We rent packing cells to contract packers, and they keep asking for a small four-axis delta picking robot to hang over the belt. It has to pick up a pack, turn it and put it in a carton. I expect we'd build 150 a year. It needs to cover a space 600 mm across and 200 mm high, with the tool face never more than 1.15 m below the frame. Packs weigh up to 1 kg and measure up to 200 x 150 mm. A 400 mm crossing with a 50 mm lift should take 0.5 s at most, with up to half a turn on the way, and the pack should land within 0.5 mm. The tool flange must take a 100 N downward pull and 6 N m of twist.

It bolts against the flat, closed underside of our frame, which has four M10 threads evenly spaced on a 464 mm circle. Our grippers fit ISO 9409-1-31.5-4-M5 and bring their own hose. The drive cabinet we already have gives 230 V, 2,450 W of motor power in all, plus 24 V and 5 V. Keep it under 75 kg, because that's what our lift table takes. It's used indoors, with card dust and damp cloths.

The people running it won't be ours. They'll drive it into cartons, so a crash should cost minutes, not parts. The arms must stay up when the power goes, and a fitter should be able to swap any motor without taking the robot down. Aim for 6,000 dollars a robot without the cabinet. We're a small machine builder: no tool for a single part may cost over 5,000 dollars, and two fitters do all the assembly.

## Design

## What the crossing and the snag ask of a shoulder

I allow 0.4 s of the 0.5 s for the 400 mm crossing. With a smooth profile the peak acceleration is 2π × 0.4 m / (0.4 s)² = 16 m/s², and the peak speed is 2 m/s. About 2.7 kg moves with the flange: the pack, the platform, and half of the forearms and tool shaft. That gives 42 N sideways.

In the middle of the space the forearms lean 30° from vertical, and one arm sees 1.34 times the side force. That is 1.34 × 42 N × 0.25 m = 14 N m. Weight and the inertia of arm and rotor bring it to about 20 N m. The levers are worse near the rim, where I estimate 33 N m.

The 100 N pull is worst at the rim, where one arm takes nearly all of it: (100 + 27) N × 0.25 m = 32 N m.

## Links and layout

Three shoulder axes lie 150 mm from the centre. The arms are 250 mm long, the forearms 670 mm, and the wrists sit 36 mm from the tool axis. The working space lies 600 to 800 mm under the shoulders, where the arms use −16° to 98° of a −25° to 100° range.

| Choice | Taken | Weighed | Why it loses |
|---|---|---|---|
| Arm length | 250 mm | 200 mm, same forearm | The far lower rim is √(414² + 800²) = 901 mm from the shoulder; 200 + 670 = 870 |
| Shoulder gearing | 21:1, two stages | 10:1, one stage | 2.39 × 10 = 24 N m, and the snag asks 32 |
| Fourth-axis motor | in the base, with a telescopic shaft | on the platform | Its 0.97 kg nearly doubles the load carried, and its lead would flex at every pick |
| Forearm joints | open sockets held by springs | closed rod ends | They can't let go in a crash, so the forearm takes it |
| Base | sand casting | milled from plate | A 512 x 512 x 102 mm blank weighs 72 kg, mostly chips; the price aim rules it out |

Die casting the base would break the tooling limit.

## Shoulder drives

The cabinet's 2,450 W divides into three 750 W servos and one of 200 W. Each shoulder gives 2.39 N m × 21, less losses: 47 N m rated, 140 N m peak. At 3000 rpm it turns at 857°/s. The crossing needs about 230°/s in the middle.

The 0.5 mm target sets the grade of reducer. With 1.5 arcmin of backlash the elbow moves 0.11 mm; with 10 arcmin it would move 0.73 mm. The reducer's own two output bearings carry the arm, so no separate shoulder shaft is needed. Seven M6 screws hold the arm by friction: 7 × 9 kN × 0.15 × 25 mm = 236 N m, against the 140 N m peak.

Each shoulder motor has a spring-applied brake. Three buttons on the base release one brake each, to free a jammed carton.

## Forearms that come off

Every forearm pair runs on 12 mm balls, 78 mm apart. Half-shell sockets sit on the outside of the balls, and a spring at each end pulls the pair together. The spring is 1.8 mm wire with 12 coils, about 8.4 N/mm, stretched 10 mm: 84 N.

At the side of the space the rods lean asin(300/670) = 27°. The sockets allow 38°. Socket and liner reach 1 mm past the ball's equator, so an ordinary forearm load doesn't cam them off.

The 6 mm necks of the ball studs see an estimated 380 MPa at peak torque on the lower rim, still to be tested. They are therefore hardened along with the balls.

## Turning the pack

A half turn in 0.4 s needs 900°/s at its peak; the 10:1 drive gives 1800°/s. A 200 x 150 mm pack of 1 kg asks only 0.6 N m. The 6 N m twist sets the motor: 0.64 N m × 10, less losses. A 100 W motor on the same reducer would give half.

The shaft has a universal joint at each end and a ball spline between them. It works between 534 and 793 mm and bends up to atan(300/534) = 29°. At full working length its tip still stands 10 mm past the upper bush. At the shortest working length 40 mm remain before the tube's lower end meets a washer on two rubber rings.

## Materials and processes

| Pieces | Material | Process | What it asks of the shape |
|---|---|---|---|
| Dish, drive housings, capsule covers | aluminium A356 | sand cast, milled | 1.2° draft, stock on joint faces |
| Upper arms, platform | aluminium 6061-T6 | milled | in the arms, pockets open from below with 8.5 mm corners |
| Motor adapters, drive seat, tube plug, bush sleeve | aluminium 6061-T6 | turned, drilled | round seats cut together |
| Ball studs | stainless 420 | turned, hardened, ground | a blended neck |
| Sockets; liners | aluminium 7075-T6; acetal | turned, milled | a push-out hole behind the liner |
| Forearm tubes | carbon fibre, 12 x 10 | bought | bonded spigots |
| Tool spindle; drive stub | stainless 303; steel C45 | turned | plain steps |
| Stirrups, connector plate; lid | stainless 304; aluminium 5052 | laser cut, stirrups bent | flat blanks |
| Springs | spring steel | coiled | hooked ends |
| Seals, buffers | nitrile | moulded or cut from sheet | simple sections |

Servos, reducers, ball spline, universal joints, bearings and receptacles are bought.

## Leads that never flex

All motors stand still. Each shoulder's leads run along its barrel, rise through a 24 mm bore and enter the dish through a grommet. The power and encoder leads end at two keyed receptacles on the side of the dish, because the frame closes the top. A small board feeds the brakes and passes a cell's 3.6 V to the encoders, so they keep their counts when the robot is unplugged.

## Assembly and service

1. Hang the dish in a stand that is open above, then fit the tool drive and the three housings.
2. Fit reducers and motors from the open end of each barrel, then the arms.
3. Lay the wiring, close the lid and fit the covers.
4. Fit the telescopic shaft, then the platform.
5. Set the forearms on their balls and hook in the springs.
6. Set the encoder zeros with gauge pins.

The arm dowels are pressed in on the bench, so no press force goes through a reducer's bearings. To change a shoulder motor, the fitter turns the arm until the collet screw faces its plugged hole, props it there, removes the cover, unplugs the leads, loosens the collet and takes out four screws. The arm stays on.

## Check against the brief

| Target | Verdict |
|---|---|
| 600 x 200 mm space | Met; the arms stay 2° inside their range at the tightest point |
| Tool face within 1.15 m | Met: 202 + 800 + 30 = 1032 mm |
| 1 kg, 400 mm in 0.5 s | To be tested; about 33 of 47 N m |
| Half a turn | Met: a full turn each way |
| Within 0.5 mm | To be tested; one reducer's backlash shifts the flange about 0.15 mm in the middle |
| 100 N pull | Met: 32 of 47 N m |
| 6 N m twist | Met for short turns, missed when held; the drive is rated at 6 N m, with nothing to spare for friction in the shaft's joints and seals. In a half turn of 0.4 s it can peak at 16 N m, which leaves 16 − 6 = 10 N m. A steady 6 N m plus friction is past the rating, so the reducer needs a higher ratio; 18,000 / 900 allows up to 20:1, but its room under the lid has to be worked out |
| Frame and gripper | Met: M10 on 464 mm; ISO 9409-1-31.5-4-M5 |
| 230 V, 2,450 W | Met: 3 × 750 + 200 W; the brakes use the 24 V, the encoders the 5 V |
| Under 75 kg | Met: 67 kg |
| Dust and damp cloths | To be tested; covers, lid and plate are sealed |
| Crash costs minutes | To be tested; the sockets come off and go back by hand |
| Arms stay up | To be tested; a brake on each shoulder |
| Any motor swapped in place | Missed for the fourth axis: its motor is under the lid, against the frame. Met for the shoulders. The drive seat is screwed on from below and is 138 mm across, because the housings leave only 144 mm for it to come down with reducer and motor. But the dish's bore leaves 7 mm beside the motor's plugs, and the power lead alone is 7 mm thick before it bends. A way through for the leads, and their slack, have to be worked out |
| No tool over 5,000 dollars | Not costed; sand patterns and simple moulds serve it, but the dearest must be priced before release |
| 6,000 dollars | Not costed; castings, catalogue drives and laser-cut sheet serve it, but a full parts list with prices has to show it |
| Two fitters, 150 a year | Not shown; that is about three robots a week, and the hours for one have to be worked out |

Of these weak spots I accept only the last; the others stay open:

- The telescopic shaft has no lower stop; only the forearms keep it together. In a crash they come off, and platform, gripper and pack can fall. A cord along each forearm pair, from arm to platform, must catch the platform once the sockets are off; its way past the springs, its slack, its strength and its life under constant flexing have to be worked out.
- A fast upward overrun puts an estimated 4 kN through the tool shaft. Its joints, the spindle bearings and the tool reducer have to be worked out for that; if one can't take it, the rubber rings must give more.
- Two round dowels join each housing to the dish, so some housings will need fitting by hand. One dowel of each pair must become a flatted pin.
- The cut edges of dish, lid and arms need breaking by hand.

## A platform that can drop, a motor out of reach

The model that follows still has no cords to the platform, and no way down for the fourth motor's leads. Both hold up its release: the first because someone may be under the platform, the second because the brief asks for what it misses. So does the fourth axis' reducer, until its ratio lets the drive hold the 6 N m twist.

design.py (build123d, millimetres) builds the pieces and their assembly, and ends with product, the parts list, where each made piece names the folder of its shop programs. Its other words: bodies: what moves as one, the first standing still; joins: how the copies of a body hold; joints: a tree, each at 0 in the pose drawn; stops: copies that meet at the end of a range; loops: pins that close a linkage; couples: gears, screws, belts and cables; springs: their two ends; cables: drawn only; order: each copy with the way it comes from, and how far; show: about six seconds of the product at work; stands: false if it is held, hung or bolted down; mounted: what a wall, door or bench holds; part_of: the larger machine; yearly: how many are made in a year; spec: the ratings, loads, sizes and flows of such a product; drives: what moves each axis; tools: tool points with their payload; tolerances: datums, sizes and fits that matter, by piece. Part 1 of 3:

FILE: design.py
"""Four-axis delta picking robot: 600 mm working diameter, 1 kg payload."""
import math
from types import SimpleNamespace

from build123d import *


# Axes and links
SHOULDER_R = 150  # shoulder axes from the centre; the fixed pieces are drawn from their level
ARM_L, ROD_L, ROD_GAP, WRIST_R = 250, 670, 78, 36
ARM_POSE = (31, 29, 13)  # degrees below horizontal: front, right and back arm
ARM_RANGE, TOOL_RANGE = (-25, 100), 360
SHOULDER_RATIO, TOOL_RATIO = 21, 10

# ISO metric screws: pitch, tap drill, clearance hole, heads, key
PITCH = {3: 0.5, 4: 0.7, 5: 0.8, 6: 1, 8: 1.25, 10: 1.5}
TAP_DRILL = {3: 2.5, 4: 3.3, 5: 4.2, 6: 5, 8: 6.8, 10: 8.5}
CLEAR = {3: 3.4, 4: 4.5, 5: 5.5, 6: 6.6, 10: 11}
CAP_HEAD = {3: 5.5, 4: 7, 5: 8.5, 6: 10, 10: 16}
BUTTON_HEAD = {3: 5.7, 4: 7.6, 5: 9.5, 6: 10.5}
KEY = {3: 2.5, 4: 3, 5: 4, 6: 5, 10: 8}
LEAD_IN = 0.5  # chamfer at bores and spigots
FIT = 0.03  # a pilot is this much under its bore
DRAFT = 1.2  # degrees, on the castings

# Dish
DISH_R, DISH_TOP, RIM_Z, FLOOR_Z, FLOOR_R = 220, 190, 138, 103, 184
DISH_PARTING = 187
WELL_R, WELL_FLOOR_R, WELL_KNEE, WELL_Z = 205, 178, 144, 118  # the room inside: floor and wall are 15 thick
LIP_R, LIP_Z = 191, 178  # the flange under the lid
LID_SEAT_R, LID_SEAT_Z, LID_SCREW_R, LID_SCREWS = 212, 187, 204, 8
LID_RING, LID_GROOVE_W, LID_GROOVE_DEEP = (390, 3), 4, 2.3  # O-ring inside the screws, squeezed 23%
LUGS, LUG_ANGLE, LUG_AT, LUG_R, LUG_Z, LUG_TOP = 4, -13, 216, 40, 167, 202
BOLT_AT, BOLT_SEAT_D, BOLT_SEAT_Z = 232, 18, 168.5
RIB_T, RIB_TOP, RIB_ANGLES = 12, 130, (0, 48)  # on both sides of each housing
HUB_R, BOSS_R, BOSS_Z = 67, 7, 131  # machined bosses on the floor
PLINTH, PLINTH_AT, PLINTH_Z = (58, 96), (53, 8), 125  # raised floor under each housing's screws and grommet
PAD_Z, PAD_SCREW_Z, PAD_SCREW_SEAT = 100, 122, 18  # joint face of the housings, seats of their screws
EARTH_AT, EARTH_ANGLES, EARTH_TURN = 150, (305, 320, 335), 135  # a boss for each earth lead: supply, connector plate and lid
CLIP_PLACES = [(-35, -90, 60), (-40, 95, -15), (15, 155, 30), (-85, 100, -35), (-5, 95, 210)]  # x, y and turn of the clips on the motor leads

# Drive housing: x along the shoulder axis, from the middle of the arm
POST_X0, POST_X1, POST_R, POST_OUT, POST_IN, POST_EDGE = 26, 80, 86, -56, 76, 10
BARREL_R, BLEND_R, SEAM_X = 83.5, 14, 124
BAY_R, BAY_X, FLANGE_SEAT_R = 63, 52, 60
SPIGOT_D, SPIGOT_L, SPIGOT_PLAY = 138, 6, 0.25
PAD_SCREWS = [(40, -24), (66, -16), (40, 40), (66, 40)]
PAD_DOWELS, PAD_DOWEL_D, PAD_DOWEL_L = [(53, -40), (53, 62)], 8, 20
CABLE_WAY, CABLE_WAY_D = (62, 12), 24
LEADS = {"power": (-6, 0, 7), "encoder": (0, 7.5, 6), "brake": (2, -8, 4)}  # place in the cable way, and diameter
GROMMET_D, GROMMET_L, GROMMET_FLANGE, GROMMET_LIP, GROMMET_SLIT = 25, 8, 28, 2, 1.2
STOP_PLACES = ((69, -81), (70, 138))  # radius and angle: the arm meets them 2 to 3 degrees beyond its range
STOP_PIN, STOP_OUT, STOP_SEAT, STOP_COLLAR, STOP_COLLAR_T = 16, 26, 19, 22, 2
STOP_HEAD_D, STOP_HEAD_DEEP, STOP_THREAD = 11, 6.5, 13  # an M6 through each pin draws its collar against the housing
BUFFER_D, BUFFER_L = 40, 23
ZERO_AT, ZERO_D = 54, 6  # two tooling holes, shut by the reducer's flange; a gauge pin through the level arm into the outer one sets the encoder's zero
ACCESS_M, ACCESS_PITCH, ACCESS_L, ACCESS_THREAD = 8, 1, 8, 11  # plugged holes for the key of each collet screw

# Capsule cover
COVER_RING, REBATE_D, REBATE_DEEP = (SPIGOT_D, 2), 143.4, 1.55  # O-ring round the spigot, squeezed 22%
COVER_END, COVER_R, COVER_EDGE, COVER_WALL = 262, 73, 22, 5
COVER_BAND, COVER_WAIST = 142, 181  # where the taper begins and ends
COVER_SCREW_R, COVER_SCREW_ANGLE, COVER_SCREW_X, SCALLOP_D, SCREW_SEAT_D = 78.5, 15, 133, 9, 10
LABEL_X, LABEL_L, LABEL_ANGLE, LABEL_T = 187, 50, 34, 0.2

# AC servos with 80 and 60 mm frames: z from the flange face to the rear
SERVO_80 = SimpleNamespace(frame=80, corner=104, pilot=70, pcd=90, screw=6, flange=8, shaft=19, out=35, stator=72, rotor=42, stack=(20, 68),
                           length=84, front=(20, 47, 14), rear=(15, 35, 11), brake=28, encoder=20, face=100)
SERVO_60 = SimpleNamespace(frame=60, corner=80, pilot=50, pcd=70, screw=5, flange=7, shaft=14, out=30, stator=50, rotor=28, stack=(14, 40),
                           length=54, front=(15, 32, 9), rear=(10, 26, 8), brake=0, encoder=22, face=76)
PLUG_H, PLUG_W, PLUG_L, PLUG_SIDE = 13, 14, 16, 17

# Planetary reducers with the output flanges ISO 9409-1-50-7-M6 and ISO 9409-1-31.5-7-M5: z from the output face
SIZE_90 = SimpleNamespace(servo=SERVO_80, output=63, recess=31.5, pcd=50, screw=6, dowel_l=16, nose=7, pilot=90, flange=118, flange_z=30, flange_t=7, bolt_pcd=109, bolt=5,
                          bearing=(60, 78, 10), seats=(9, 39))
SIZE_64 = SimpleNamespace(servo=SERVO_60, output=40, recess=20, pcd=31.5, screw=5, dowel_l=12, nose=5, pilot=64, flange=86, flange_z=19.5, flange_t=4, bolt_pcd=79, bolt=4,
                          bearing=(40, 52, 7), seats=(8, 27))
DOWEL_TIGHT, DOWEL_ROOM = 0.03, 1  # the output dowels, ISO 2338 h8, are pressed into arm and stub; they slip into the flanges' H7 holes and stay off their floors
OUTPUT_X, REDUCER_BODY, REDUCER_REAR_PCD, REDUCER_CAVITY, SUN_Z = 19, 70, 60, 52, 25
COLLET_D, COLLET_L, COLLET_BACK, COLLET_SCREW_AT = 42, 13, 4, 14.5
ADAPTER_L, ADAPTER_BASE, ADAPTER_LIP, ADAPTER_HOLE, KEY_HOLE_D = 30, 10, 3, 44, 10

# Upper arm: it points along -y
ARM_W, ARM_HUB_R, ARM_TIP_R = 44, 35, 9.5
ARM_BACK_R, ARM_NOSE_R, ARM_NOSE_ANGLE, ARM_BELLY_R = 2000, 180, 30, 550
ARM_WELL_D, ARM_WEB = 62, 12  # screw recess in the hub
POCKET_FROM, POCKET_L, POCKET_W, POCKET_R, POCKET_PITCH, POCKET_ROOFS = 80, 46, 36, 8.5, 50, (30, 28, 18)  # the arm is solid where it meets its stops

# Ball joints and forearms
BALL_D, BALL_PLAY, STUD_NECK, STUD_FOOT, STUD_COLLAR, STUD_COLLAR_T, STUD_FLATS = 12, 0.08, 6, 11.5, 14, 3, 12
STUD_M, STUD_THREAD, STUD_ROOT, STUD_RELIEF = 8, 12, 6.4, 2.5
STUD_L, STUD_BALL_R = (ROD_GAP - ARM_W) / 2, (BALL_D - BALL_PLAY) / 2
STUD_CONE, NECK_BLEND = 9.5, 2
SOCKET_D, SOCKET_NECK, SOCKET_SHANK, SOCKET_L, SOCKET_STEP, SOCKET_TAPER = 19, 11, 13, 56, 9, (16, 20)
RELIEF_X, RELIEF_END = 3, 19  # flat on the socket's neck, which lets the forearm lean 38 degrees
SKIRT = 1  # socket and liner reach past the ball's equator, so that the forearm's load can't cam them off
LINER_D, LINER_TIGHT, LINER_KNEE, LINER_DEEP, PUSH_HOLE = 15, 0.05, 3.5, 7.5, 5  # pressed onto a 45 degree cone, and pushed out through the hole
ROD_D, ROD_BORE, ROD_SPIGOT, BOND = 12, 10, 24, 0.1
PIVOT_AT, PIVOT_D, PIVOT_L, PIVOT_PLAY, BUSH_D, BUSH_L, BUSH_TIGHT = 25, 6, 14, 0.2, 8, 13.4, 0.1  # pressing in takes up half of the play
STIRRUP_T, STIRRUP_R, STIRRUP_EYE, STIRRUP_WAIST, STIRRUP_KNEE, STIRRUP_NOSE = 1.2, 1.5, 10, 4.8, 8, 18.3
STIRRUP_SLANT = math.atan2(PIVOT_L / 2, STIRRUP_NOSE - STIRRUP_KNEE)
SPRING_D, SPRING_WIRE, SPRING_L, SPRING_FREE, SPRING_COILS = 12, 1.8, 47, 37, 12  # 84 N as fitted, 143 N with a socket lifted off its ball

# Platform and spindle: z from the plane of the wrist balls
PLATFORM_T, EAR_END, EAR_CORNER, EAR_ROOT, BOSS_D, BOSS_TOP, BOSS_FOOT_D, BOSS_FOOT = 16, 44, 2, 6, 46, 15, 40, -18
BEARING, INNER_RING_D, SEAL_D, SEAL_SUNK = (15, 32, 9), 20.6, 27, 0.5  # 7002 AC, angular contact, sealed and greased for life
BEARING_Z, LIP_D, CAP_T, CAP_PCD, CAP_THREAD = -14, 24, 3, 39, 8
CAP_GAP = 0.7  # the cap's flange stays clear of the boss, so that its spigot clamps the narrowest pair of bearings too
SPACER_D, SPACER_L, SPACER_PLAY, NUT_D, NUT_T = 18.5, 10, 0.1, 25, 5
PRELOAD = 0.02  # the inner spacer is this much shorter than the outer one: about 200 N on the pair
BEARING_TOP = BEARING_Z + 2 * BEARING[2] + SPACER_L
FLANGE_D, FLANGE_Z, FLANGE_T, FLANGE_PCD, FLANGE_RECESS = 40, -30, 10, 31.5, 20  # ISO 9409-1-31.5-4-M5
FLANGE_DOWEL, TOOL_ZERO_DEEP = 5, 2.5  # a gauge pin through the flange's dowel hole into the platform sets the fourth axis' zero

# Fourth axis
SEAT_Z, SEAT_TOP_R, SEAT_WAIST_R, SEAT_FOOT_R, SEAT_EDGE = 35, 69, 68, 66, 5  # it comes down between the housings, which leave 144
SEAT_D, SEAT_PLAY, SEAT_PILOT_L, SEAT_BORE, SEAT_PCD = 100, 0.06, 8, 90, 116
SEAT_SCREW_Z, SEAT_SCREW_SEAT = 69, 11  # its screws go in from below
TOOL_OUTPUT_Z, STUB_D, STUB_T = 28, 46, 12
STUB_PLAY = 0.08  # at the stub's pilot, so that pilot and dowel slip in together
UPPER = SimpleNamespace(d=32, bore=16, half=34, hub=36, stub=15, pin=6, pin_at=8, pin_l=30, pin_taper=1.3, screw_at=12.5)  # universal joints after DIN 808 W, with clamp hubs
LOWER = SimpleNamespace(d=25, bore=12, half=28, hub=30, stub=13, pin=4, pin_at=7, pin_l=24, pin_taper=0.75, screw_at=10)
HUB_SLIT, HUB_SCREW_SEAT, HUB_HEAD_D = 1.5, 5.5, 9  # an M5 across the slit, beside the cross pin
UPPER_Z, LOWER_Z = TOOL_OUTPUT_Z - STUB_T - UPPER.half, 48
TUBE_D, TUBE_WALL, TUBE_END = 40, 1.5, 443  # the tube's end from the upper joint
TUBE_BORE, TUBE_SEAT = TUBE_D - 2 * TUBE_WALL, 37.3  # both ends are bored, and plug and sleeve are bonded in
PLUG_COLLAR, PLUG_SPIGOT, PLUG_POCKET_D, PLUG_POCKET, SLEEVE_COLLAR = 3, 16, 16, 15, 4
TUBE_L = TUBE_END - UPPER.half - PLUG_COLLAR - SLEEVE_COLLAR
SLEEVE_SCREWS, PLUG_SCREW_AT, TUBE_SCREW_HOLE = (12, 72), 6, 3.2  # pairs of M3 from the tube's ends, which set the two joints in phase while the bond cures
BREATHER_D, BREATHER_Z = 3, TUBE_L - PLUG_SPIGOT - 4
SPLINE_D, SPLINE_L, SPLINE_NOSE, NUT_OD, NUT_L = 13, 430, 1.5, 24, 36
GREASE_GAP, GREASE_BORE, GREASE_WAIST, GREASE_GROOVE, GREASE_HOLE = 8, 18, 21.5, 4, 3
WIPER_T, WIPER_GAP, WIPER_BORE, WIPER_LIP, WIPER_GRIP = 2, 1.7, 18, 0.8, 0.1
CIRCLIP_T, CIRCLIP_GROOVE, CIRCLIP_SLOT, SLEEVE_EDGE = 1.2, 25.2, 1.3, 2.5  # DIN 472, 24 mm
SLEEVE_L = 2 * (NUT_L + WIPER_GAP + CIRCLIP_T + SLEEVE_EDGE) + GREASE_GAP
KEY_W, KEY_L, KEY_DEEP, KEYWAY_TO = 3, 16, 1.8, 13.4  # DIN 6885
NIPPLE_SEAT, NIPPLE_HOLE = 17.5, 12
CUSHION_D, CUSHION_L, CUSHIONS, CUSHION_GRIP = 32, 10, 2, 0.6  # rubber rings on the lower joint's hub take an overrun upward
STOP_WASHER_T, STOP_WASHER_PLAY = 3, 0.6

# Lid and electrics
LID_R, LID_T = 211, 5
LID_STUD_ANGLE, LID_STUD_AT, LID_SPOT_D, LID_SPOT_DEEP = 305, 150, 16, 0.3  # the lid's earth stud, on a bare spot face
CLIP_D, CLIP_W, CLIP_T, CLIP_REACH, CLIP_HOLE = 7, 10, 1.2, 11.5, 4.4
PANEL_ANGLE, PANEL_AT, PANEL_Z, PANEL_BOSS_W, PANEL_STOCK = 207, 226, 143, 208, 2.5  # upright on the back of the rim, clear of the ceiling
PANEL, PANEL_T, WINDOW, WINDOW_FROM = (200, 78), 3, (176, 50), 155
PANEL_SCREWS = [(x, y) for x in (-94, -32, 32, 94) for y in (-32, 32)]
PANEL_GASKET_T, PANEL_GAP, FLANGE_GASKET_T, FLANGE_GAP = 3, 2.5, 2, 1.7
EARTH_STUD, TERMINAL_T, WASHER_T, LOCK_WASHER_T = (44, 12), 0.8, 1, 1.2
POWER = SimpleNamespace(x=-62, flange=50.8, square=39.7, shell=44.5, rear=41, pins=22)  # MIL-5015, shell 28
FEEDBACK = SimpleNamespace(x=-7, flange=41.3, square=31.8, shell=35, rear=32, pins=19)  # MIL-5015, shell 22
RECEPTACLE_T, RECEPTACLE_DEPTH = 3, 16
BUTTONS, BUTTON_D, BUTTON_DEPTH, BUTTON_TRAVEL, BUTTON_NUT_Z = [(x, -14) for x in (28, 52, 76)], 16, 26, 2.5, 2
CELL_D, CELL_L = 14.5, 50.5  # size AA
HOLDER_AT, HOLDER_D, HOLDER_CAP_D, HOLDER_FLANGE_T, HOLDER_NECK, HOLDER_DEPTH, HOLDER_TAG = (72, 12), 20, 24, 2, 8, 46, 6
BOARD_ANGLE, BOARD_AT, BOARD, BOARD_T, BOARD_CORNER, STANDOFF_L = 85, 121, (110, 72), 1.6, 3, 20
BOARD_HOLES = [(x, y) for x in (-32, 32) for y in (-30, 30)]
BOARD_PLUGS = {"J1": (46, 14), "J2": (-2, 28), "J3": (17, 28), "J4": (-21, 28), "J5": (-2, 0), "J6": (17, 0), "J7": (-21, 0), "J8": (46, -18), "J9": (17, -18)}
PLUG_TOP, BRAKE_PLUG_TOP, LEAD_Z = 7, 11, 49.5  # plugs above the board; motor leads above the shoulder axis

UP, DOWN = (Align.CENTER, Align.CENTER, Align.MIN), (Align.CENTER, Align.CENTER, Align.MAX)
SLOPE = math.tan(math.radians(DRAFT))


def polar(r, angle):
    return r * math.cos(math.radians(angle)), r * math.sin(math.radians(angle))


def ring(pcd, count, start=0):
    return [polar(pcd / 2, start + 360 * k / count) for k in range(count)]


def bearing_of(angle, r=0, z=0):
    """A frame on the dish, turned from the front about the centre and moved out by r."""
    return Rot(0, 0, angle) * Pos(0, -r, z)


def outline(*points, on=Plane.XZ):
    """A closed sketch through (u, v) points; a third number rounds that corner."""
    with BuildSketch(on) as sketch:
        Polygon(*[p[:2] for p in points], align=None)
        for u, v, r in (p for p in points if len(p) == 3):
            fillet(sketch.vertices().sort_by_distance((u, v, 0))[0], r)
    return sketch.sketch


def bore(d, depth, lead_in=0.0):
    """A flat-bottomed hole down from each current place."""
    Cylinder(d / 2, depth, align=DOWN, mode=Mode.SUBTRACT)
    if lead_in:
        Cone(d / 2, d / 2 + lead_in, lead_in, align=DOWN, mode=Mode.SUBTRACT)


def tapped(m, depth):
    """A blind thread at its major diameter, with the tap drill three pitches deeper."""
    bore(m, depth)
    bore(TAP_DRILL[m], depth + 3 * PITCH[m])


def sleeve(inside, outside, length, edge=0.0):
    with BuildPart() as part:
        Cylinder(outside / 2, length, align=UP)
        if edge:
            chamfer(part.edges().filter_by(GeomType.CIRCLE), edge)
        Cylinder(inside / 2, length, align=UP, mode=Mode.SUBTRACT)
    return part.part


# ---------------------------------------------------------------- base

DRIVES = [bearing_of(120 * k, SHOULDER_R) for k in range(3)]
LUG_FRAMES = [bearing_of(LUG_ANGLE + 360 * k / LUGS) for k in range(LUGS)]
BOARD_FRAME, LID_STUD_FRAME = bearing_of(BOARD_ANGLE, BOARD_AT), bearing_of(LID_STUD_ANGLE, LID_STUD_AT)
EARTH_FRAMES = [bearing_of(angle, EARTH_AT) * Rot(0, 0, EARTH_TURN) for angle in EARTH_ANGLES]
CLIP_FRAMES = [Pos(x, y) * Rot(0, 0, turn) for x, y, turn in CLIP_PLACES]
PANEL_FRAME = bearing_of(PANEL_ANGLE, PANEL_AT, PANEL_Z) * Rot(90, 0, 0)  # z outward, y up
COVER_SCREWS = [polar(COVER_SCREW_R, side + way * COVER_SCREW_ANGLE) for side in (0, 180) for way in (-1, 1)]
STOPS = [polar(r, 180 + angle) for r, angle in STOP_PLACES]
BUFFER_PLACE = Pos(0, 0, STOP_OUT - STOP_COLLAR_T) * Rot(180, 0, 0)  # on its pin
SHOULDER_ACCESS = Pos(OUTPUT_X + SERVO_80.face - COLLET_BACK - COLLET_L / 2, -COLLET_SCREW_AT, -BARREL_R + 1) * Rot(180, 0, 0)  # in the barrel's underside
TOOL_ACCESS = Pos(COLLET_SCREW_AT, SEAT_TOP_R - 2, TOOL_OUTPUT_Z + SERVO_60.face - COLLET_BACK - COLLET_L / 2) * Rot(-90, 0, 0)  # in the back of the seat


def output_screws(unit):
    """Seven of eight places; the dowel takes the one on +y."""
    return ring(unit.pcd, 8, 90)[1:]


def flange_bolts(unit):
    return ring(unit.bolt_pcd, 8, 22.5)


def access_hole(depth):
    """A fine thread for a taper plug, and the tap drill right through the wall."""
    with Locations((0, 0, 2)):
        bore(ACCESS_M, ACCESS_THREAD + 2)
    bore(ACCESS_M - ACCESS_PITCH, depth)


def dish_outside(stock=0):
    """Pan, lugs, the pads for the housings and the boss for the connector plate."""
    with BuildPart() as dish:
        rim_r = DISH_R + (DISH_PARTING - RIM_Z) * SLOPE
        revolve(outline((0, FLOOR_Z), (FLOOR_R, FLOOR_Z, 10), (DISH_R, RIM_Z, 5), (rim_r, DISH_PARTING), (rim_r - 2, DISH_TOP), (0, DISH_TOP)), Axis.Z)
        lug = revolve(outline((0, LUG_Z), (LUG_R - 0.5, LUG_Z, 4), (LUG_R, DISH_PARTING), (LUG_R - 0.5, LUG_TOP + stock), (0, LUG_TOP + stock)), Axis.Z, mode=Mode.PRIVATE)
        with Locations(*[frame * Pos(0, -LUG_AT) for frame in LUG_FRAMES]):
            add(lug)
        with BuildSketch(Plane.XY.offset(PAD_Z - stock), mode=Mode.PRIVATE) as pad:
            with Locations(((POST_X0 + POST_X1) / 2, (POST_OUT + POST_IN) / 2)):
                RectangleRounded(POST_X1 - POST_X0, POST_IN - POST_OUT, POST_EDGE)
        block = extrude(pad.sketch, RIM_Z + 6 - PAD_Z + stock, taper=-DRAFT, mode=Mode.PRIVATE)
        with Locations(*DRIVES):
            add(block)
        with BuildSketch(Plane.XY.offset(FLOOR_Z), mode=Mode.PRIVATE) as boss:
            with Locations(bearing_of(PANEL_ANGLE, PANEL_AT + PANEL_STOCK)):
                RectangleRounded(PANEL_BOSS_W, PANEL_AT - WINDOW_FROM + 20, 4, align=(Align.CENTER, Align.MIN))
        extrude(boss.sketch, DISH_PARTING - FLOOR_Z, taper=-DRAFT)
        revolve(outline((SEAT_D / 2 - 2.5, FLOOR_Z), (SEAT_D / 2 - 2 + stock / 6, PAD_Z - stock), (SEAT_TOP_R - stock / 6, PAD_Z - stock), (SEAT_TOP_R + 0.5, FLOOR_Z)), Axis.Z)
    return dish.part


def dish_room(stock=0):
    """The well of the dish, round its ribs and bosses, and the window behind the connector plate."""
    with BuildPart() as room:
        top, foot = LUG_TOP + 10, WELL_Z - 1
        revolve(outline((0, WELL_Z), (WELL_FLOOR_R, WELL_Z, 12), (WELL_R, WELL_KNEE, 12), (WELL_R + 0.5, LIP_Z - WELL_R + LIP_R, 6), (LIP_R, LIP_Z), (LIP_R - 0.3, DISH_TOP - 1),
                        (LID_SEAT_R - 2, DISH_TOP - 1), (LID_SEAT_R - 3, top), (0, top)), Axis.Z)
        rib = extrude(outline((-RIB_T / 2 - 6, WELL_Z - 2), (RIB_T / 2 + 6, WELL_Z - 2), (RIB_T / 2 + 1, WELL_Z, 4), (RIB_T / 2, RIB_TOP, 4), (-RIB_T / 2, RIB_TOP, 4), (-RIB_T / 2 - 1, WELL_Z, 4),
                              on=Plane.XZ.offset(HUB_R - 4)), LID_SCREW_R - HUB_R, dir=(0, -1, 0), mode=Mode.PRIVATE)
        with Locations(*[bearing_of(120 * k + angle) for k in range(3) for angle in RIB_ANGLES]):
            add(rib, mode=Mode.SUBTRACT)
        with BuildSketch(Plane.XY.offset(foot)):
            with Locations(*[drive * Pos(*PLINTH_AT) for drive in DRIVES]):
                RectangleRounded(*PLINTH, POST_EDGE)
        extrude(amount=PLINTH_Z - foot, taper=20, mode=Mode.SUBTRACT)
        revolve(outline((0, foot), (HUB_R + 7, foot), (HUB_R - stock / 2, BOSS_Z + stock), (0, BOSS_Z + stock)), Axis.Z, mode=Mode.SUBTRACT)
        with Locations(*[BOARD_FRAME * Pos(x, y, foot) for x, y in BOARD_HOLES], *[frame * Pos(0, 0, foot) for frame in EARTH_FRAMES + CLIP_FRAMES]):
            Cone(BOSS_R + (BOSS_Z - foot) / 5, BOSS_R - stock / 5, BOSS_Z + stock - foot, align=UP, mode=Mode.SUBTRACT)
        with BuildSketch(PANEL_FRAME * Pos(0, 0, WINDOW_FROM - PANEL_AT)):
            RectangleRounded(*WINDOW, 6)
        extrude(amount=PANEL_AT - WINDOW_FROM + 10)
    return room.part


def make_dish():
    with BuildPart() as dish:
        add(dish_outside())
        add(dish_room(), mode=Mode.SUBTRACT)
        with Locations((0, 0, LUG_TOP)):
            bore(2 * LID_SEAT_R, LUG_TOP - LID_SEAT_Z)
        with Locations(*[frame * Pos(0, -BOLT_AT, LUG_TOP) for frame in LUG_FRAMES]):
            bore(CLEAR[10], LUG_TOP - LUG_Z)
        with Locations(*[frame * Pos(0, -BOLT_AT, BOLT_SEAT_Z) for frame in LUG_FRAMES]):
            bore(BOLT_SEAT_D, 3)
        with BuildSketch(Plane.XY.offset(LID_SEAT_Z)):
            Circle((sum(LID_RING) + LID_GROOVE_W) / 2)
            Circle((sum(LID_RING) - LID_GROOVE_W) / 2, mode=Mode.SUBTRACT)
        extrude(amount=-LID_GROOVE_DEEP, mode=Mode.SUBTRACT)
        with Locations(*[(x, y, LID_SEAT_Z) for x, y in ring(2 * LID_SCREW_R, LID_SCREWS)]):
            tapped(5, 13)
        with Locations((0, 0, BOSS_Z)):
            bore(SEAT_D, BOSS_Z - PAD_Z, LEAD_IN)
        with Locations(*[Pos(x, y, PAD_Z) * Rot(180, 0, 0) for x, y in ring(SEAT_PCD, 4, 45)]):
            tapped(6, 16)
        with Locations(*[BOARD_FRAME * Pos(x, y, BOSS_Z) for x, y in BOARD_HOLES]):
            tapped(3, 8)
        with Locations(*[frame * Pos(0, 0, BOSS_Z) for frame in EARTH_FRAMES]):
            tapped(5, 12)
        with Locations(*[frame * Pos(0, 0, BOSS_Z) for frame in CLIP_FRAMES]):
            tapped(4, 10)
        with Locations(*[drive * Pos(x, y, DISH_TOP) for drive in DRIVES for x, y in PAD_SCREWS]):
            bore(PAD_SCREW_SEAT, DISH_TOP - PAD_SCREW_Z)
            bore(CLEAR[10], DISH_TOP - PAD_Z)
        with Locations(*[drive * Pos(*CABLE_WAY, PLINTH_Z) for drive in DRIVES]):
            bore(CABLE_WAY_D, PLINTH_Z - PAD_Z)
        with Locations(PANEL_FRAME):
            Box(2 * PANEL_BOSS_W, PANEL_BOSS_W, 10, align=UP, mode=Mode.SUBTRACT)
            with Locations(*PANEL_SCREWS):
                tapped(4, 11)
        with Locations(*[drive * Pos(x, y, PAD_Z) * Rot(180, 0, 0) for drive in DRIVES for x, y in PAD_DOWELS]):
            bore(PAD_DOWEL_D, PAD_DOWEL_L / 2)
            bore(PAD_DOWEL_D - 0.2, PAD_DOWEL_L / 2 + 1)
    return dish.part


def housing_casting(stock=0):
    """The post, round below and flat above, and the barrel that blends into it."""
    top, parting = PAD_Z + stock, POST_X0 + POST_EDGE
    touch = [polar(POST_R, math.degrees(math.atan2(PAD_Z, y) + way * math.acos(POST_R / math.hypot(y, PAD_Z)))) for y, way in ((POST_OUT, 1), (POST_IN, -1))]
    corners = [(y + (y - t[0]) * (top + 8 - PAD_Z) / (PAD_Z - t[1]), top + 8) for y, t in zip((POST_OUT, POST_IN), touch)]
    with BuildPart() as housing:
        with BuildSketch(Plane.YZ.offset(parting)) as face:
            with BuildLine():
                ThreePointArc(touch[0], (0, -POST_R), touch[1])
                Polyline(touch[1], corners[1], corners[0], touch[0])
            make_face()
        extrude(face.sketch, POST_X1 - parting, dir=(1, 0, 0), taper=DRAFT)
        extrude(face.sketch, POST_EDGE, dir=(-1, 0, 0), taper=DRAFT)
        ends = housing.edges().group_by(Axis.X)
        fillet([e for e in ends[0] + ends[-1] if e.center().Z < top], POST_EDGE - 0.5)
        revolve(outline((POST_X1 - 20, 0), (POST_X1 - 20, BARREL_R + 1.3), (SEAM_X + stock, BARREL_R - stock * SLOPE), (SEAM_X + stock, 0), on=Plane.XY), Axis.X)
        root = [e for e in housing.edges() if all(POST_X1 - POST_EDGE < (e @ t).X < POST_X1 + 0.01 and math.hypot((e @ t).Y, (e @ t).Z) < BARREL_R + 1.3 for t in (0, 0.5, 1))]
        fillet(root, BLEND_R)
        revolve(outline((SEAM_X, 0), (SEAM_X, SPIGOT_D / 2 + stock), (SEAM_X + SPIGOT_L + stock, SPIGOT_D / 2 + stock * 0.9), (SEAM_X + SPIGOT_L + stock, 0), on=Plane.XY), Axis.X)
        if stock:
            with BuildSketch(Plane.YZ.offset(POST_X0 + stock)) as front:
                add(face.sketch_local)
                offset(amount=1 - POST_EDGE, kind=Kind.INTERSECTION)
            extrude(front.sketch, 2 * stock, dir=(-1, 0, 0), taper=2 * DRAFT)
        fall = POST_X1 * SLOPE * bool(stock)  # the stock on the joint face has draft
        extrude(outline((parting - POST_X1, top - fall), (parting, top), (parting + POST_X1, top - fall), (parting + POST_X1, top + 20), (parting - POST_X1, top + 20)), 2 * POST_R, both=True, mode=Mode.SUBTRACT)
        seat_x, mouth = OUTPUT_X + SIZE_90.flange_z + stock, SEAM_X + SPIGOT_L + stock
        revolve(outline((seat_x, 0), (seat_x, FLANGE_SEAT_R - stock), (BAY_X, FLANGE_SEAT_R - 0.8 * stock), (BAY_X, BAY_R, 2.5), (mouth, BAY_R + (mouth - BAY_X) * SLOPE), (mouth, 0), on=Plane.XY), Axis.X, mode=Mode.SUBTRACT)  # motor bay
    return housing.part


def make_drive_housing():
    seat_x, front = OUTPUT_X + SIZE_90.flange_z, Plane.YZ.offset(POST_X0)
    with BuildPart() as housing:
        add(housing_casting())
        mouth, r = SEAM_X + SPIGOT_L, (SPIGOT_D - SPIGOT_PLAY) / 2
        revolve(outline((SEAM_X, r), (mouth - LEAD_IN, r), (mouth, r - LEAD_IN), (mouth, r + 1), (SEAM_X, r + 1), on=Plane.XY), Axis.X, mode=Mode.SUBTRACT)
        with Locations(Plane.YZ.offset(seat_x)):
            bore(SIZE_90.pilot, seat_x - POST_X0, LEAD_IN)
            with Locations(*flange_bolts(SIZE_90)):
                tapped(SIZE_90.bolt, 15)
            with Locations((-ZERO_AT, 0), (ZERO_AT, 0)):
                bore(ZERO_D, seat_x - POST_X0)
        with Locations(SHOULDER_ACCESS):
            access_hole(BARREL_R - BAY_R + 4)
        with Locations(*[front.location * Pos(y, z) * Rot(180, 0, 0) for y, z in STOPS]):
            bore(STOP_PIN, STOP_SEAT, LEAD_IN)
            bore(STOP_PIN - 0.2, STOP_SEAT + 1)
            tapped(6, STOP_SEAT + 1 + STOP_THREAD)
        with Locations(*[Plane.YZ.offset(SEAM_X).location * Pos(y, z) for y, z in COVER_SCREWS]):
            tapped(5, 13)
        with Locations(*[(x, y, PAD_Z) for x, y in PAD_SCREWS]):
            tapped(10, 21)
        with Locations(*[(x, y, PAD_Z) for x, y in PAD_DOWELS]):
            bore(PAD_DOWEL_D, PAD_DOWEL_L / 2 + 1)
            bore(PAD_DOWEL_D - 0.2, PAD_DOWEL_L / 2 + 2)
        with Locations((*CABLE_WAY, PAD_Z)):
            bore(CABLE_WAY_D, PAD_Z - LEAD_Z)
    return housing.part


def cover_outside(stock=0):
    """The capsule, along z; its four scallops lead the screws to the flange."""
    with BuildPart() as cover:
        end_r = COVER_R - (COVER_END - COVER_WAIST) * SLOPE * 0.9
        revolve(outline((0, SEAM_X - stock), (BARREL_R, SEAM_X - stock), (BARREL_R - 0.4, COVER_BAND, 60), (COVER_R, COVER_WAIST, 40), (end_r, COVER_END, COVER_EDGE), (0, COVER_END)), Axis.Z)
        with BuildSketch(Plane.XY.offset(COVER_SCREW_X + 1.5)):
            with Locations(*[Rot(0, 0, math.degrees(math.atan2(y, x))) * Pos(COVER_SCREW_R + SCALLOP_D / 2, 0) for x, y in COVER_SCREWS]):
                SlotCenterToCenter(SCALLOP_D, SCALLOP_D)
        extrude(amount=COVER_WAIST + 12 - COVER_SCREW_X, taper=-DRAFT, mode=Mode.SUBTRACT)
    return cover.part


def cover_room(start=SEAM_X):
    with BuildPart() as room:
        r = COVER_R - COVER_WALL
        revolve(outline((0, start), (r - 0.5, start), (r - 1.5, COVER_END - COVER_WALL, COVER_EDGE - COVER_WALL), (0, COVER_END - COVER_WALL)), Axis.Z)
    return room.part


def make_capsule_cover():
    with BuildPart() as cover:
        add(cover_outside())
        add(cover_room(), mode=Mode.SUBTRACT)
        with Locations(Pos(0, 0, SEAM_X) * Rot(180, 0, 0)):
            bore(REBATE_D, REBATE_DEEP)
            bore(SPIGOT_D, SPIGOT_L + 0.5)
        with Locations(*[(x, y, COVER_SCREW_X) for x, y in COVER_SCREWS]):
            bore(CLEAR[5], COVER_SCREW_X - SEAM_X)
            Cylinder(SCREW_SEAT_D / 2, COVER_END - COVER_SCREW_X, align=UP, mode=Mode.SUBTRACT)
    return cover.part


def make_o_ring(inside, cord):
    with BuildPart() as o_ring:
        Torus((inside + cord) / 2, cord / 2)
    return o_ring.part


def make_cable_grommet():
    """Its flange bears at z = 0. The leads go in through the slits, which the bore then presses shut."""
    r, flange = GROMMET_D / 2, GROMMET_FLANGE / 2
    with BuildPart() as grommet:
        revolve(outline((0, -GROMMET_L), (r - 1, -GROMMET_L), (r, 2 - GROMMET_L), (r, 0), (flange, 0), (flange - 0.2, GROMMET_LIP), (0, GROMMET_LIP)), Axis.Z)
        with BuildSketch():
            for x, y, d in LEADS.values():
                with Locations(Pos(x, y) * Rot(0, 0, math.degrees(math.atan2(y, x)))):
                    Circle(d / 2)
                    Rectangle(flange, GROMMET_SLIT, align=(Align.MIN, Align.CENTER))
        extrude(amount=GROMMET_L, both=True, mode=Mode.SUBTRACT)
    return grommet.part


def make_rating_foil():
    r0, r1 = (COVER_R - (x - COVER_WAIST) * SLOPE * 0.9 for x in (LABEL_X, LABEL_X + LABEL_L))
    with BuildPart() as foil:
        revolve(outline((r0, LABEL_X), (r0 + LABEL_T, LABEL_X), (r1 + LABEL_T, LABEL_X + LABEL_L), (r1, LABEL_X + LABEL_L)), Axis.Z, LABEL_ANGLE)
    return foil.part


def stop_pin_outside():
    """z from the free end; the collar bears on the housing."""
    r, collar, spigot, end = STOP_PIN / 2, STOP_COLLAR / 2, (STOP_PIN - FIT) / 2, STOP_OUT + STOP_SEAT - LEAD_IN
    with BuildPart() as pin:
        revolve(outline((0, 0), (r - LEAD_IN, 0), (r, LEAD_IN), (r, STOP_OUT - STOP_COLLAR_T), (collar, STOP_OUT - STOP_COLLAR_T), (collar, STOP_OUT), (spigot, STOP_OUT),
                        (spigot, end - LEAD_IN), (spigot - LEAD_IN, end), (0, end)), Axis.Z)
    return pin.part


def make_stop_pin():
    """Its spigot takes the blow, and its screw keeps it in."""
    with BuildPart() as pin:
        add(stop_pin_outside())
        with Locations(Rot(180, 0, 0)):
            bore(STOP_HEAD_D, STOP_HEAD_DEEP)
            bore(CLEAR[6], STOP_OUT + STOP_SEAT)
    return pin.part


def make_stop_buffer():
    """Vulcanised onto the end of its pin, with z = 0 at the collar."""
    r = BUFFER_D / 2
    with BuildPart() as buffer:
        revolve(outline((STOP_PIN / 2, 0), (r - 0.2, 0, 1), (r, BUFFER_L / 2), (r - 0.2, BUFFER_L, 1), (STOP_PIN / 2, BUFFER_L)), Axis.Z)
    return buffer.part


# ---------------------------------------------------------------- drives

def make_reducer_housing(unit):
    """Ring gear and flange. The one-stage reducer of the fourth axis comes with its own motor flange."""
    servo, lip, pilot, flange_top = unit.servo, unit.output / 2 + 0.3, (unit.pilot - FIT) / 2, unit.flange_z + unit.flange_t
    rear, shoulder = servo.face - ADAPTER_L, unit.seats[1] + unit.bearing[2] + 2
    with BuildPart() as housing:
        revolve(outline((0, unit.nose), (pilot - 1, unit.nose), (pilot, unit.nose + 1), (pilot, unit.flange_z), (unit.flange / 2, unit.flange_z), (unit.flange / 2, flange_top),
                        (pilot, flange_top), (pilot, shoulder + 4), (0, shoulder + 4)), Axis.Z)
        if unit is SIZE_64:
            extrude(servo_section(servo, shoulder + 4, reliefs=False), servo.face - shoulder - 4)
            with Locations((0, 0, servo.face)):
                bore(servo.pilot, ADAPTER_L)
                with Locations(*ring(servo.pcd, 4, 45)):
                    bore(servo.screw, 12)
            with Locations(collet_screw_place(servo) * Pos(0, 0, 40)):
                bore(KEY_HOLE_D, 40)
        else:
            revolve(outline((0, shoulder), ((REDUCER_BODY - FIT) / 2, shoulder), ((REDUCER_BODY - FIT) / 2, rear - LEAD_IN), (REDUCER_BODY / 2 - LEAD_IN, rear), (0, rear)), Axis.Z)
            with Locations(*[(x, y, rear) for x, y in ring(REDUCER_REAR_PCD, 4, 45)]):
                bore(5, 12)
        with Locations((0, 0, rear)):
            bore(30 + 2 * FIT, rear)
        for d, top, foot in ((REDUCER_CAVITY, rear - 10, unit.seats[0]), (unit.bearing[1], shoulder, unit.seats[0]), (2 * lip, unit.seats[0], 0)):
            with Locations((0, 0, top)):
                bore(d, top - foot)
        with Locations(*[(x, y, flange_top) for x, y in flange_bolts(unit)]):
            bore(CLEAR[unit.bolt], unit.flange_t)
    return housing.part


def make_reducer_carrier(unit):
    """Output flange and planet carrier in one piece, with a bearing on each side of the planets."""
    r, journal, cage = (unit.output - FIT) / 2, (unit.bearing[0] - FIT) / 2, sum(unit.bearing[:2]) / 4
    front, back, top = unit.seats[0] + unit.bearing[2] + 0.05, unit.seats[1] - 0.05, unit.servo.face - ADAPTER_L - 11
    with BuildPart() as carrier:
        revolve(outline((0, 0), (r - LEAD_IN, 0), (r, LEAD_IN), (r, unit.seats[0] - 0.05), (0, unit.seats[0] - 0.05)), Axis.Z)
        Cylinder(journal, unit.seats[1] + unit.bearing[2], align=UP)
        Cylinder(min(journal, REDUCER_CAVITY / 2 - 0.5), top, align=UP)
        with Locations((0, 0, front)):
            Cylinder(cage, back - front, align=UP)
        with Locations((0, 0, top)):
            bore(14, top - SUN_Z + 1)
        with Locations(Rot(180, 0, 0)):
            bore(unit.recess, 4)
        with Locations(*[Pos(x, y) * Rot(180, 0, 0) for x, y in output_screws(unit)]):
            bore(unit.screw, 11)
        with Locations(Pos(0, unit.pcd / 2) * Rot(180, 0, 0)):
            bore(unit.screw, unit.dowel_l / 2)
    return carrier.part


def collet_screw_place(servo):
    return Pos(COLLET_SCREW_AT, 5, servo.face - COLLET_BACK - COLLET_L / 2) * Rot(-90, 0, 0)


def make_reducer_sun(servo):
    """Sun shaft with the slit collet that grips the motor shaft."""
    top, foot = servo.face - COLLET_BACK, servo.face - ADAPTER_L - 10
    with BuildPart() as sun:
        revolve(outline((0, SUN_Z), (6.9, SUN_Z), (6.9, foot), (15, foot), (15, top - COLLET_L), (COLLET_D / 2, top - COLLET_L), (COLLET_D / 2, top), (0, top)), Axis.Z)
        with Locations((0, 0, top)):
            bore(servo.shaft, servo.out - COLLET_BACK + 1, LEAD_IN)
            Box(COLLET_D / 2, 1.5, COLLET_L + 6, align=(Align.MIN, Align.CENTER, Align.MAX), mode=Mode.SUBTRACT)
        with Locations(collet_screw_place(servo)):
            Cylinder(4.5, COLLET_D / 2, align=UP, mode=Mode.SUBTRACT)
            bore(CLEAR[5], 5)
            bore(5, COLLET_D / 2 + 5)
    return sun.part


def make_unit_bearing(size):
    return sleeve(*size, 0.3)


def servo_section(servo, z, reliefs=True):
    with BuildSketch(Plane.XY.offset(z)) as section:
        Rectangle(servo.frame, servo.frame)
        Circle(servo.corner / 2, mode=Mode.INTERSECT)
        if reliefs:
            with PolarLocations(servo.pcd / 2 + 4, 4, 45):
                SlotCenterToCenter(8, 2 * servo.screw + 1, mode=Mode.SUBTRACT)
    return section.sketch


def lead_plug(x, y, z):
    """A keyed, sealed plug on the side of a servo."""
    with Locations((x, y, z)):
        Box(PLUG_H + 12, PLUG_W, PLUG_L, align=(Align.MAX, Align.CENTER, Align.CENTER))


def plug_places(servo):
    x = servo.frame / 2 + PLUG_H
    return SimpleNamespace(power=(x, 0, servo.length - 12), brake=(x, PLUG_SIDE, servo.length + servo.brake / 2), encoder=(x, -PLUG_SIDE * bool(servo.brake), servo.length + servo.brake + servo.encoder / 2))


def make_servo_case(servo):
    with BuildPart() as case:
        extrude(servo_section(servo, 0, reliefs=False), servo.flange)
        extrude(servo_section(servo, servo.flange), servo.length - servo.flange)
        Cylinder((servo.pilot - FIT) / 2, 3, align=DOWN)
        lead_plug(*plug_places(servo).power)
        front, rear = servo.front[2] - 1, servo.length - servo.rear[2]
        revolve(outline((0, -3), (servo.front[0] / 2 + 0.3, -3), (servo.front[0] / 2 + 0.3, -1), (servo.front[1] / 2, -1), (servo.front[1] / 2, front), (servo.stator / 2, front),
                        (servo.stator / 2, rear), (servo.rear[1] / 2, rear), (servo.rear[1] / 2, servo.length), (0, servo.length)), Axis.Z, mode=Mode.SUBTRACT)
        with Locations(*[(x, y, servo.flange) for x, y in ring(servo.pcd, 4, 45)]):
            bore(CLEAR[servo.screw], servo.flange)
    return case.part


def make_servo_stator(servo):
    start, end = servo.stack
    inside, outside = servo.rotor / 2 + 0.5, servo.stator / 2
    with BuildPart() as stator:
        revolve(outline((inside, start), (inside + 2, start), (inside + 2, start - 4, 1.5), (outside - 2, start - 4, 1.5), (outside - 2, start), (outside, start), (outside, end),
                        (outside - 2, end), (outside - 2, end + 4, 1.5), (inside + 2, end + 4, 1.5), (inside + 2, end), (inside, end)), Axis.Z)
    return stator.part


def make_servo_rotor(servo):
    start, end = servo.stack
    front, rear, tail = (servo.front[0] - FIT) / 2, (servo.rear[0] - FIT) / 2, servo.length + servo.brake
    seats = servo.front[2] - 1, servo.length - servo.rear[2]
    with BuildPart() as rotor:
        revolve(outline((0, -servo.out), (servo.shaft / 2 - 1, -servo.out), (servo.shaft / 2, 1 - servo.out), (servo.shaft / 2, -3), (front, -3), (front, seats[0] + 0.05), (front + 2, seats[0] + 0.05), (front + 2, start),
                        (servo.rotor / 2, start), (servo.rotor / 2, end), (rear + 2, end), (rear + 2, seats[1] - 0.05), (rear, seats[1] - 0.05), (rear, tail - 1), (4, tail - 1), (4, tail + 10), (0, tail + 10)), Axis.Z)
    return rotor.part


def make_servo_brake(servo):
    with BuildPart() as brake:
        extrude(servo_section(servo, servo.length), servo.brake)
        lead_plug(*plug_places(servo).brake)
        with Locations((0, 0, servo.length + servo.brake)):
            bore(servo.rear[0] + 0.4, servo.brake)
    return brake.part


def make_servo_encoder(servo):
    start = servo.length + servo.brake
    with BuildPart() as encoder:
        revolve(outline((0, start), (servo.frame / 2 - 1, start), (servo.frame / 2 - 1, start + servo.encoder, 2), (0, start + servo.encoder)), Axis.Z)
        lead_plug(*plug_places(servo).encoder)
        with Locations((0, 0, start + 11)):
            bore(8.4, 11)
    return encoder.part


def make_motor_adapter():
    """z as on the reducer. Its bores centre it on the reducer, and the servo on it."""
    servo, rear = SERVO_80, SERVO_80.face - ADAPTER_L
    with BuildPart() as adapter:
        extrude(servo_section(servo, rear - ADAPTER_LIP, reliefs=False), ADAPTER_L + ADAPTER_LIP)
        with Locations((0, 0, servo.face)):
            bore(servo.pilot, ADAPTER_L - ADAPTER_BASE, LEAD_IN)
            bore(ADAPTER_HOLE, ADAPTER_L)
            with Locations(*ring(REDUCER_REAR_PCD, 4, 45)):
                bore(CLEAR[5], ADAPTER_L)
            with Locations(*ring(servo.pcd, 4, 45)):
                tapped(servo.screw, 15)
        with Locations(Pos(0, 0, rear - ADAPTER_LIP) * Rot(180, 0, 0)):
            bore(REDUCER_BODY, ADAPTER_LIP, LEAD_IN)
        with Locations(collet_screw_place(servo) * Pos(0, 0, 35)):
            bore(KEY_HOLE_D, 20)  # for the collet screw and its key
    return adapter.part


def make_drive_seat():
    """The cone under the middle of the dish."""
    flange_z, top, pilot, r = TOOL_OUTPUT_Z + SIZE_64.flange_z, PAD_Z + SEAT_PILOT_L, (SEAT_D - SEAT_PLAY) / 2, SIZE_64.pilot / 2
    with BuildPart() as seat:
        revolve(outline((r, SEAT_Z), (SEAT_FOOT_R, SEAT_Z), (SEAT_WAIST_R, SEAT_Z + SEAT_EDGE), (SEAT_TOP_R, PAD_Z), (pilot, PAD_Z), (pilot, top - 1), (pilot - 1, top), (SEAT_BORE / 2 + 1, top),
                        (SEAT_BORE / 2, top - 1), (SEAT_BORE / 2, flange_z), (r + LEAD_IN, flange_z), (r, flange_z - LEAD_IN)), Axis.Z)
        with Locations(*[(x, y, flange_z) for x, y in flange_bolts(SIZE_64)]):
            bore(SIZE_64.bolt, flange_z - SEAT_Z)
        with Locations(*[(x, y, PAD_Z) for x, y in ring(SEAT_PCD, 4, 45)]):
            bore(CLEAR[6], PAD_Z - SEAT_SCREW_Z)
        with Locations(*[(x, y, SEAT_SCREW_Z) for x, y in ring(SEAT_PCD, 4, 45)]):
            bore(SEAT_SCREW_SEAT, SEAT_SCREW_Z - SEAT_Z)
        with Locations(TOOL_ACCESS):
            access_hole(SEAT_TOP_R - SEAT_BORE / 2 + 4)
    return seat.part


def make_access_plug():
    with BuildPart() as plug:
        Cylinder(ACCESS_M / 2, ACCESS_L, align=DOWN)
        chamfer(plug.edges().filter_by(GeomType.CIRCLE), 0.6 * ACCESS_PITCH)
        with BuildSketch():
            RegularPolygon(KEY[5] / 2, 6, major_radius=False)
        extrude(amount=-ACCESS_L / 2, mode=Mode.SUBTRACT)
    return plug.part

def make_drive_stub():
    """z from the reducer's output face."""
    end, r = -STUB_T - UPPER.stub, (UPPER.bore - FIT) / 2
    with BuildPart() as stub:
        pilot = (SIZE_64.recess - STUB_PLAY) / 2
        revolve(outline((0, 3), (pilot - LEAD_IN, 3), (pilot, 3 - LEAD_IN), (pilot, 0), (STUB_D / 2, 0), (STUB_D / 2, LEAD_IN - STUB_T), (STUB_D / 2 - LEAD_IN, -STUB_T), (r, -STUB_T), (r, end + 1), (r - 1, end), (0, end)), Axis.Z)
        with Locations(*[Pos(x, y, -STUB_T) * Rot(180, 0, 0) for x, y in output_screws(SIZE_64)]):
            bore(9, 5.5)
            bore(CLEAR[SIZE_64.screw], STUB_T)
        with Locations((0, SIZE_64.pcd / 2)):
            bore(SIZE_64.screw - DOWEL_TIGHT, STUB_T, LEAD_IN)
        with Locations((0, 0, -STUB_T - UPPER.pin_at)):
            Cylinder(UPPER.pin / 2, UPPER.d, rotation=(0, 90, 0), mode=Mode.SUBTRACT)
    return stub.part


# ---------------------------------------------------------------- arms

def crossing(a, ra, b, rb):
    """The lower point at which two circles cross."""
    span = (b - a).length
    along, way = (ra * ra - rb * rb + span * span) / (2 * span), (b - a) / span
    return min((a + way * along + Vector(-way.Y, way.X) * side * math.sqrt(ra * ra - along * along) for side in (-1, 1)), key=lambda p: p.Y)


def arm_side():
    """Five arcs that touch: hub, back, nose, tip and belly."""
    hub, tip = Vector(0, 0), Vector(-ARM_L, 0)
    nose = tip + Vector(polar(ARM_NOSE_R - ARM_TIP_R, ARM_NOSE_ANGLE - 90))
    back = crossing(hub, ARM_BACK_R - ARM_HUB_R, nose, ARM_BACK_R - ARM_NOSE_R)
    belly = crossing(hub, ARM_BELLY_R + ARM_HUB_R, tip, ARM_BELLY_R + ARM_TIP_R)
    toward = lambda centre, other, r: centre + (other - centre).normalized() * r
    a, b, c = toward(back, hub, ARM_BACK_R), toward(back, nose, ARM_BACK_R), toward(nose, tip, ARM_NOSE_R)
    d, e = toward(belly, tip, ARM_BELLY_R), toward(belly, hub, ARM_BELLY_R)
    with BuildSketch(Plane.YZ) as side:
        with BuildLine():
            RadiusArc(a, b, -ARM_BACK_R)
            RadiusArc(b, c, -ARM_NOSE_R)
            ThreePointArc(c, (-ARM_L - ARM_TIP_R, 0), d)
            RadiusArc(d, e, ARM_BELLY_R)
            ThreePointArc(e, (ARM_HUB_R, 0), a)
        make_face()
    return side.sketch


def make_upper_arm():
    outer, inner = Plane.YZ.offset(-ARM_W / 2).location * Rot(180, 0, 0), Plane.YZ.offset(ARM_W / 2).location
    with BuildPart() as arm:
        extrude(arm_side(), ARM_W / 2, both=True)
        chamfer(arm.edges().group_by(Axis.X)[0] + arm.edges().group_by(Axis.X)[-1], 1)
        with Locations(outer):
            bore(ARM_WELL_D, ARM_W / 2 + OUTPUT_X - ARM_WEB)
        with Locations(inner):
            bore(SIZE_90.output, ARM_W / 2 - OUTPUT_X, LEAD_IN)
            with Locations(*output_screws(SIZE_90)):
                bore(CLEAR[SIZE_90.screw], ARM_W / 2)
            with Locations((0, SIZE_90.pcd / 2, OUTPUT_X - ARM_W / 2)):
                bore(SIZE_90.screw - DOWEL_TIGHT, ARM_WEB, LEAD_IN)
            with Locations((-ZERO_AT, 0)):
                bore(ZERO_D, ARM_W)
        with Locations(outer * Pos(-ARM_L, 0), inner * Pos(-ARM_L, 0)):
            bore(STUD_M, STUD_THREAD + 3)
            bore(TAP_DRILL[STUD_M], ARM_W / 2)
        for k, roof in enumerate(POCKET_ROOFS):
            with BuildSketch(Plane.XY.offset(roof)):
                with Locations((0, -POCKET_FROM - POCKET_L / 2 - k * POCKET_PITCH)):
                    RectangleRounded(POCKET_W, POCKET_L, POCKET_R)
            extrude(amount=-2 * ARM_HUB_R, mode=Mode.SUBTRACT)
    return arm.part


def neck_blend(ball_r, neck_r, blend):
    """Under a ball at the origin: where the blend leaves the ball, and the blend's centre."""
    centre = Vector(neck_r + blend, -math.sqrt((ball_r + blend) ** 2 - (neck_r + blend) ** 2))
    return centre * (ball_r / (ball_r + blend)), centre


def ball_end(ball_r, neck_r, z, *shank):
    """Half section of a ball at the height z on its neck; shank runs from the axis to the foot of the neck."""
    touch, centre = (point + Vector(0, z) for point in neck_blend(ball_r, neck_r, NECK_BLEND))
    with BuildSketch(Plane.XZ) as half:
        with BuildLine():
            Polyline((0, z + ball_r), *shank, (neck_r, centre.Y))
            RadiusArc((neck_r, centre.Y), touch, NECK_BLEND)
            ThreePointArc(touch, (ball_r, z), (0, z + ball_r))
        make_face()
    return half.sketch


def make_ball_stud():
    """Its collar bears at z = 0."""
    with BuildPart() as stud:
        revolve(ball_end(STUD_BALL_R, STUD_NECK / 2, STUD_L, (0, -STUD_THREAD), (STUD_ROOT / 2, -STUD_THREAD), (STUD_M / 2, (STUD_M - STUD_ROOT) / 2 - STUD_THREAD), (STUD_M / 2, -STUD_RELIEF),
                         (STUD_ROOT / 2, -STUD_RELIEF), (STUD_ROOT / 2, 0), (STUD_COLLAR / 2, 0), (STUD_COLLAR / 2, STUD_COLLAR_T), (STUD_FOOT / 2, STUD_COLLAR_T), (STUD_NECK / 2, STUD_CONE)), Axis.Z)
        with Locations(*[(side * (STUD_FLATS + STUD_COLLAR) / 2, 0) for side in (-1, 1)]):
            Box(STUD_COLLAR, STUD_COLLAR, STUD_COLLAR_T, align=UP, mode=Mode.SUBTRACT)
    return stud.part


def make_socket():
    """The ball's centre is the origin; the shell opens to -x and the forearm runs down."""
    r = LINER_D / 2
    with BuildPart() as socket:
        end, spigot = -SOCKET_L - ROD_SPIGOT, (ROD_BORE - BOND) / 2
        revolve(ball_end(SOCKET_D / 2, SOCKET_NECK / 2, 0, (0, end), (spigot - 1, end), (spigot, end + 1), (spigot, -SOCKET_L), (SOCKET_SHANK / 2, -SOCKET_L),
                         (SOCKET_SHANK / 2, -SOCKET_TAPER[1]), (SOCKET_NECK / 2, -SOCKET_TAPER[0])), Axis.Z)
        with Locations((-SKIRT, 0, -SOCKET_STEP), (-RELIEF_X, 0, -RELIEF_END)):
            Box(SOCKET_D, 2 * SOCKET_D, 2 * SOCKET_D, align=(Align.MAX, Align.CENTER, Align.MIN), mode=Mode.SUBTRACT)
        revolve(outline((-2 * SKIRT, 0), (-2 * SKIRT, r), (LINER_KNEE, r), (LINER_KNEE + r, 0), on=Plane.XY), Axis.X, mode=Mode.SUBTRACT)
        Cylinder(PUSH_HOLE / 2, 2 * SOCKET_D, rotation=(0, 90, 0), mode=Mode.SUBTRACT)
        with Locations((0, 0, -PIVOT_AT)):
            Cylinder(BUSH_D / 2, SOCKET_D, rotation=(90, 0, 0), mode=Mode.SUBTRACT)
    return socket.part


def make_socket_liner():
    """A cup with its mouth down. Pressing in takes up most of the ball's play."""
    r, cone = (LINER_D + LINER_TIGHT) / 2, LINER_KNEE + LINER_D / 2
    with BuildPart() as liner:
        revolve(outline((0, -SKIRT), (r, -SKIRT), (r, cone - r), (cone - LINER_DEEP, LINER_DEEP), (0, LINER_DEEP)), Axis.Z)
        Sphere(BALL_D / 2, mode=Mode.SUBTRACT)
        bore(BALL_D, SKIRT)
    return liner.part


def make_forearm_tube():
    return sleeve(ROD_BORE, ROD_D, ROD_L - 2 * SOCKET_L)


def make_pivot_bush():
    return sleeve(PIVOT_D + PIVOT_PLAY, BUSH_D + BUSH_TIGHT, BUSH_L, 0.3)


def make_pivot_sleeve():
    return sleeve(4, PIVOT_D, PIVOT_L, 0.2)


def make_stirrup():
    """It straddles a socket and swivels about y; the spring hooks round its nose."""
    inside, outside, mitre = PIVOT_L / 2, PIVOT_L / 2 + STIRRUP_T, STIRRUP_T * math.tan(STIRRUP_SLANT / 2)
    r, big, nose = STIRRUP_R, STIRRUP_R + STIRRUP_T, STIRRUP_NOSE
    with BuildPart() as stirrup:
        extrude(outline((-STIRRUP_EYE, inside), (STIRRUP_KNEE, inside, r), (nose, 0, r), (STIRRUP_KNEE, -inside, r), (-STIRRUP_EYE, -inside), (-STIRRUP_EYE, -outside), (STIRRUP_KNEE + mitre, -outside, big),
                        (nose + STIRRUP_T / math.sin(STIRRUP_SLANT), 0, big), (STIRRUP_KNEE + mitre, outside, big), (-STIRRUP_EYE, outside), on=Plane.XY), STIRRUP_EYE, both=True)
        with BuildSketch(Plane.XZ):
            with BuildLine():
                Polyline((0, STIRRUP_EYE / 2), (STIRRUP_KNEE / 4, STIRRUP_EYE / 2), (STIRRUP_KNEE, STIRRUP_WAIST / 2), (2 * nose, STIRRUP_WAIST / 2), (2 * nose, 0))
                CenterArc((0, 0), STIRRUP_EYE / 2, 90, 90)
                mirror(about=Plane.XZ)
            make_face()
            Circle(CLEAR[4] / 2, mode=Mode.SUBTRACT)
        extrude(amount=PIVOT_L, both=True, mode=Mode.INTERSECT)
    return stirrup.part


def make_spring():
    return sleeve(SPRING_D - 2 * SPRING_WIRE, SPRING_D, SPRING_L)


# ---------------------------------------------------------------- platform

def platform_plan():
    notch = ARM_W / 2 * math.tan(math.pi / 6)
    ear = [(-ARM_W / 2, -EAR_END, EAR_CORNER), (ARM_W / 2, -EAR_END, EAR_CORNER), (ARM_W / 2, -notch, EAR_ROOT)]
    return outline(*[(*tuple(Vector(x, y).rotate(Axis.Z, 120 * k))[:2], r) for k in range(3) for x, y, r in ear], on=Plane.XY)


def make_platform():
    with BuildPart() as platform:
        extrude(platform_plan(), PLATFORM_T / 2, both=True)
        Cylinder(BOSS_D / 2, BOSS_TOP, align=UP)
        Cylinder(BOSS_FOOT_D / 2, -BOSS_FOOT, align=DOWN)
        with Locations((0, 0, BOSS_TOP)):
            bore(BEARING[1], BOSS_TOP - BEARING_Z, LEAD_IN)
            bore(LIP_D, BOSS_TOP - BOSS_FOOT)
            with Locations(*ring(CAP_PCD, 3, 30)):
                tapped(3, CAP_THREAD)
        with Locations(Pos(0, -FLANGE_PCD / 2, BOSS_FOOT) * Rot(180, 0, 0)):
            bore(FLANGE_DOWEL, TOOL_ZERO_DEEP)
        with Locations(*[bearing_of(120 * k, WRIST_R) * Rot(0, 90 * side, 0) * Pos(0, 0, ARM_W / 2) for k in range(3) for side in (-1, 1)]):
            bore(STUD_M, STUD_THREAD + 3)
            bore(TAP_DRILL[STUD_M], ARM_W / 2)
    return platform.part


def make_bearing_cap():
    """Its spigot clamps the outer rings and their spacer, and its bore passes over the lock nut."""
    under, r = BOSS_TOP + CAP_GAP, (BEARING[1] - FIT) / 2
    with BuildPart() as cap:
        revolve(outline((SEAL_D / 2, BEARING_TOP), (r - 0.3, BEARING_TOP), (r, BEARING_TOP + 0.3), (r, under), (BOSS_D / 2, under), (BOSS_D / 2, under + CAP_T - LEAD_IN),
                        (BOSS_D / 2 - LEAD_IN, under + CAP_T), (SEAL_D / 2, under + CAP_T)), Axis.Z)
        with Locations(*[(x, y, under + CAP_T) for x, y in ring(CAP_PCD, 3, 30)]):
            bore(CLEAR[3], CAP_T)
    return cap.part
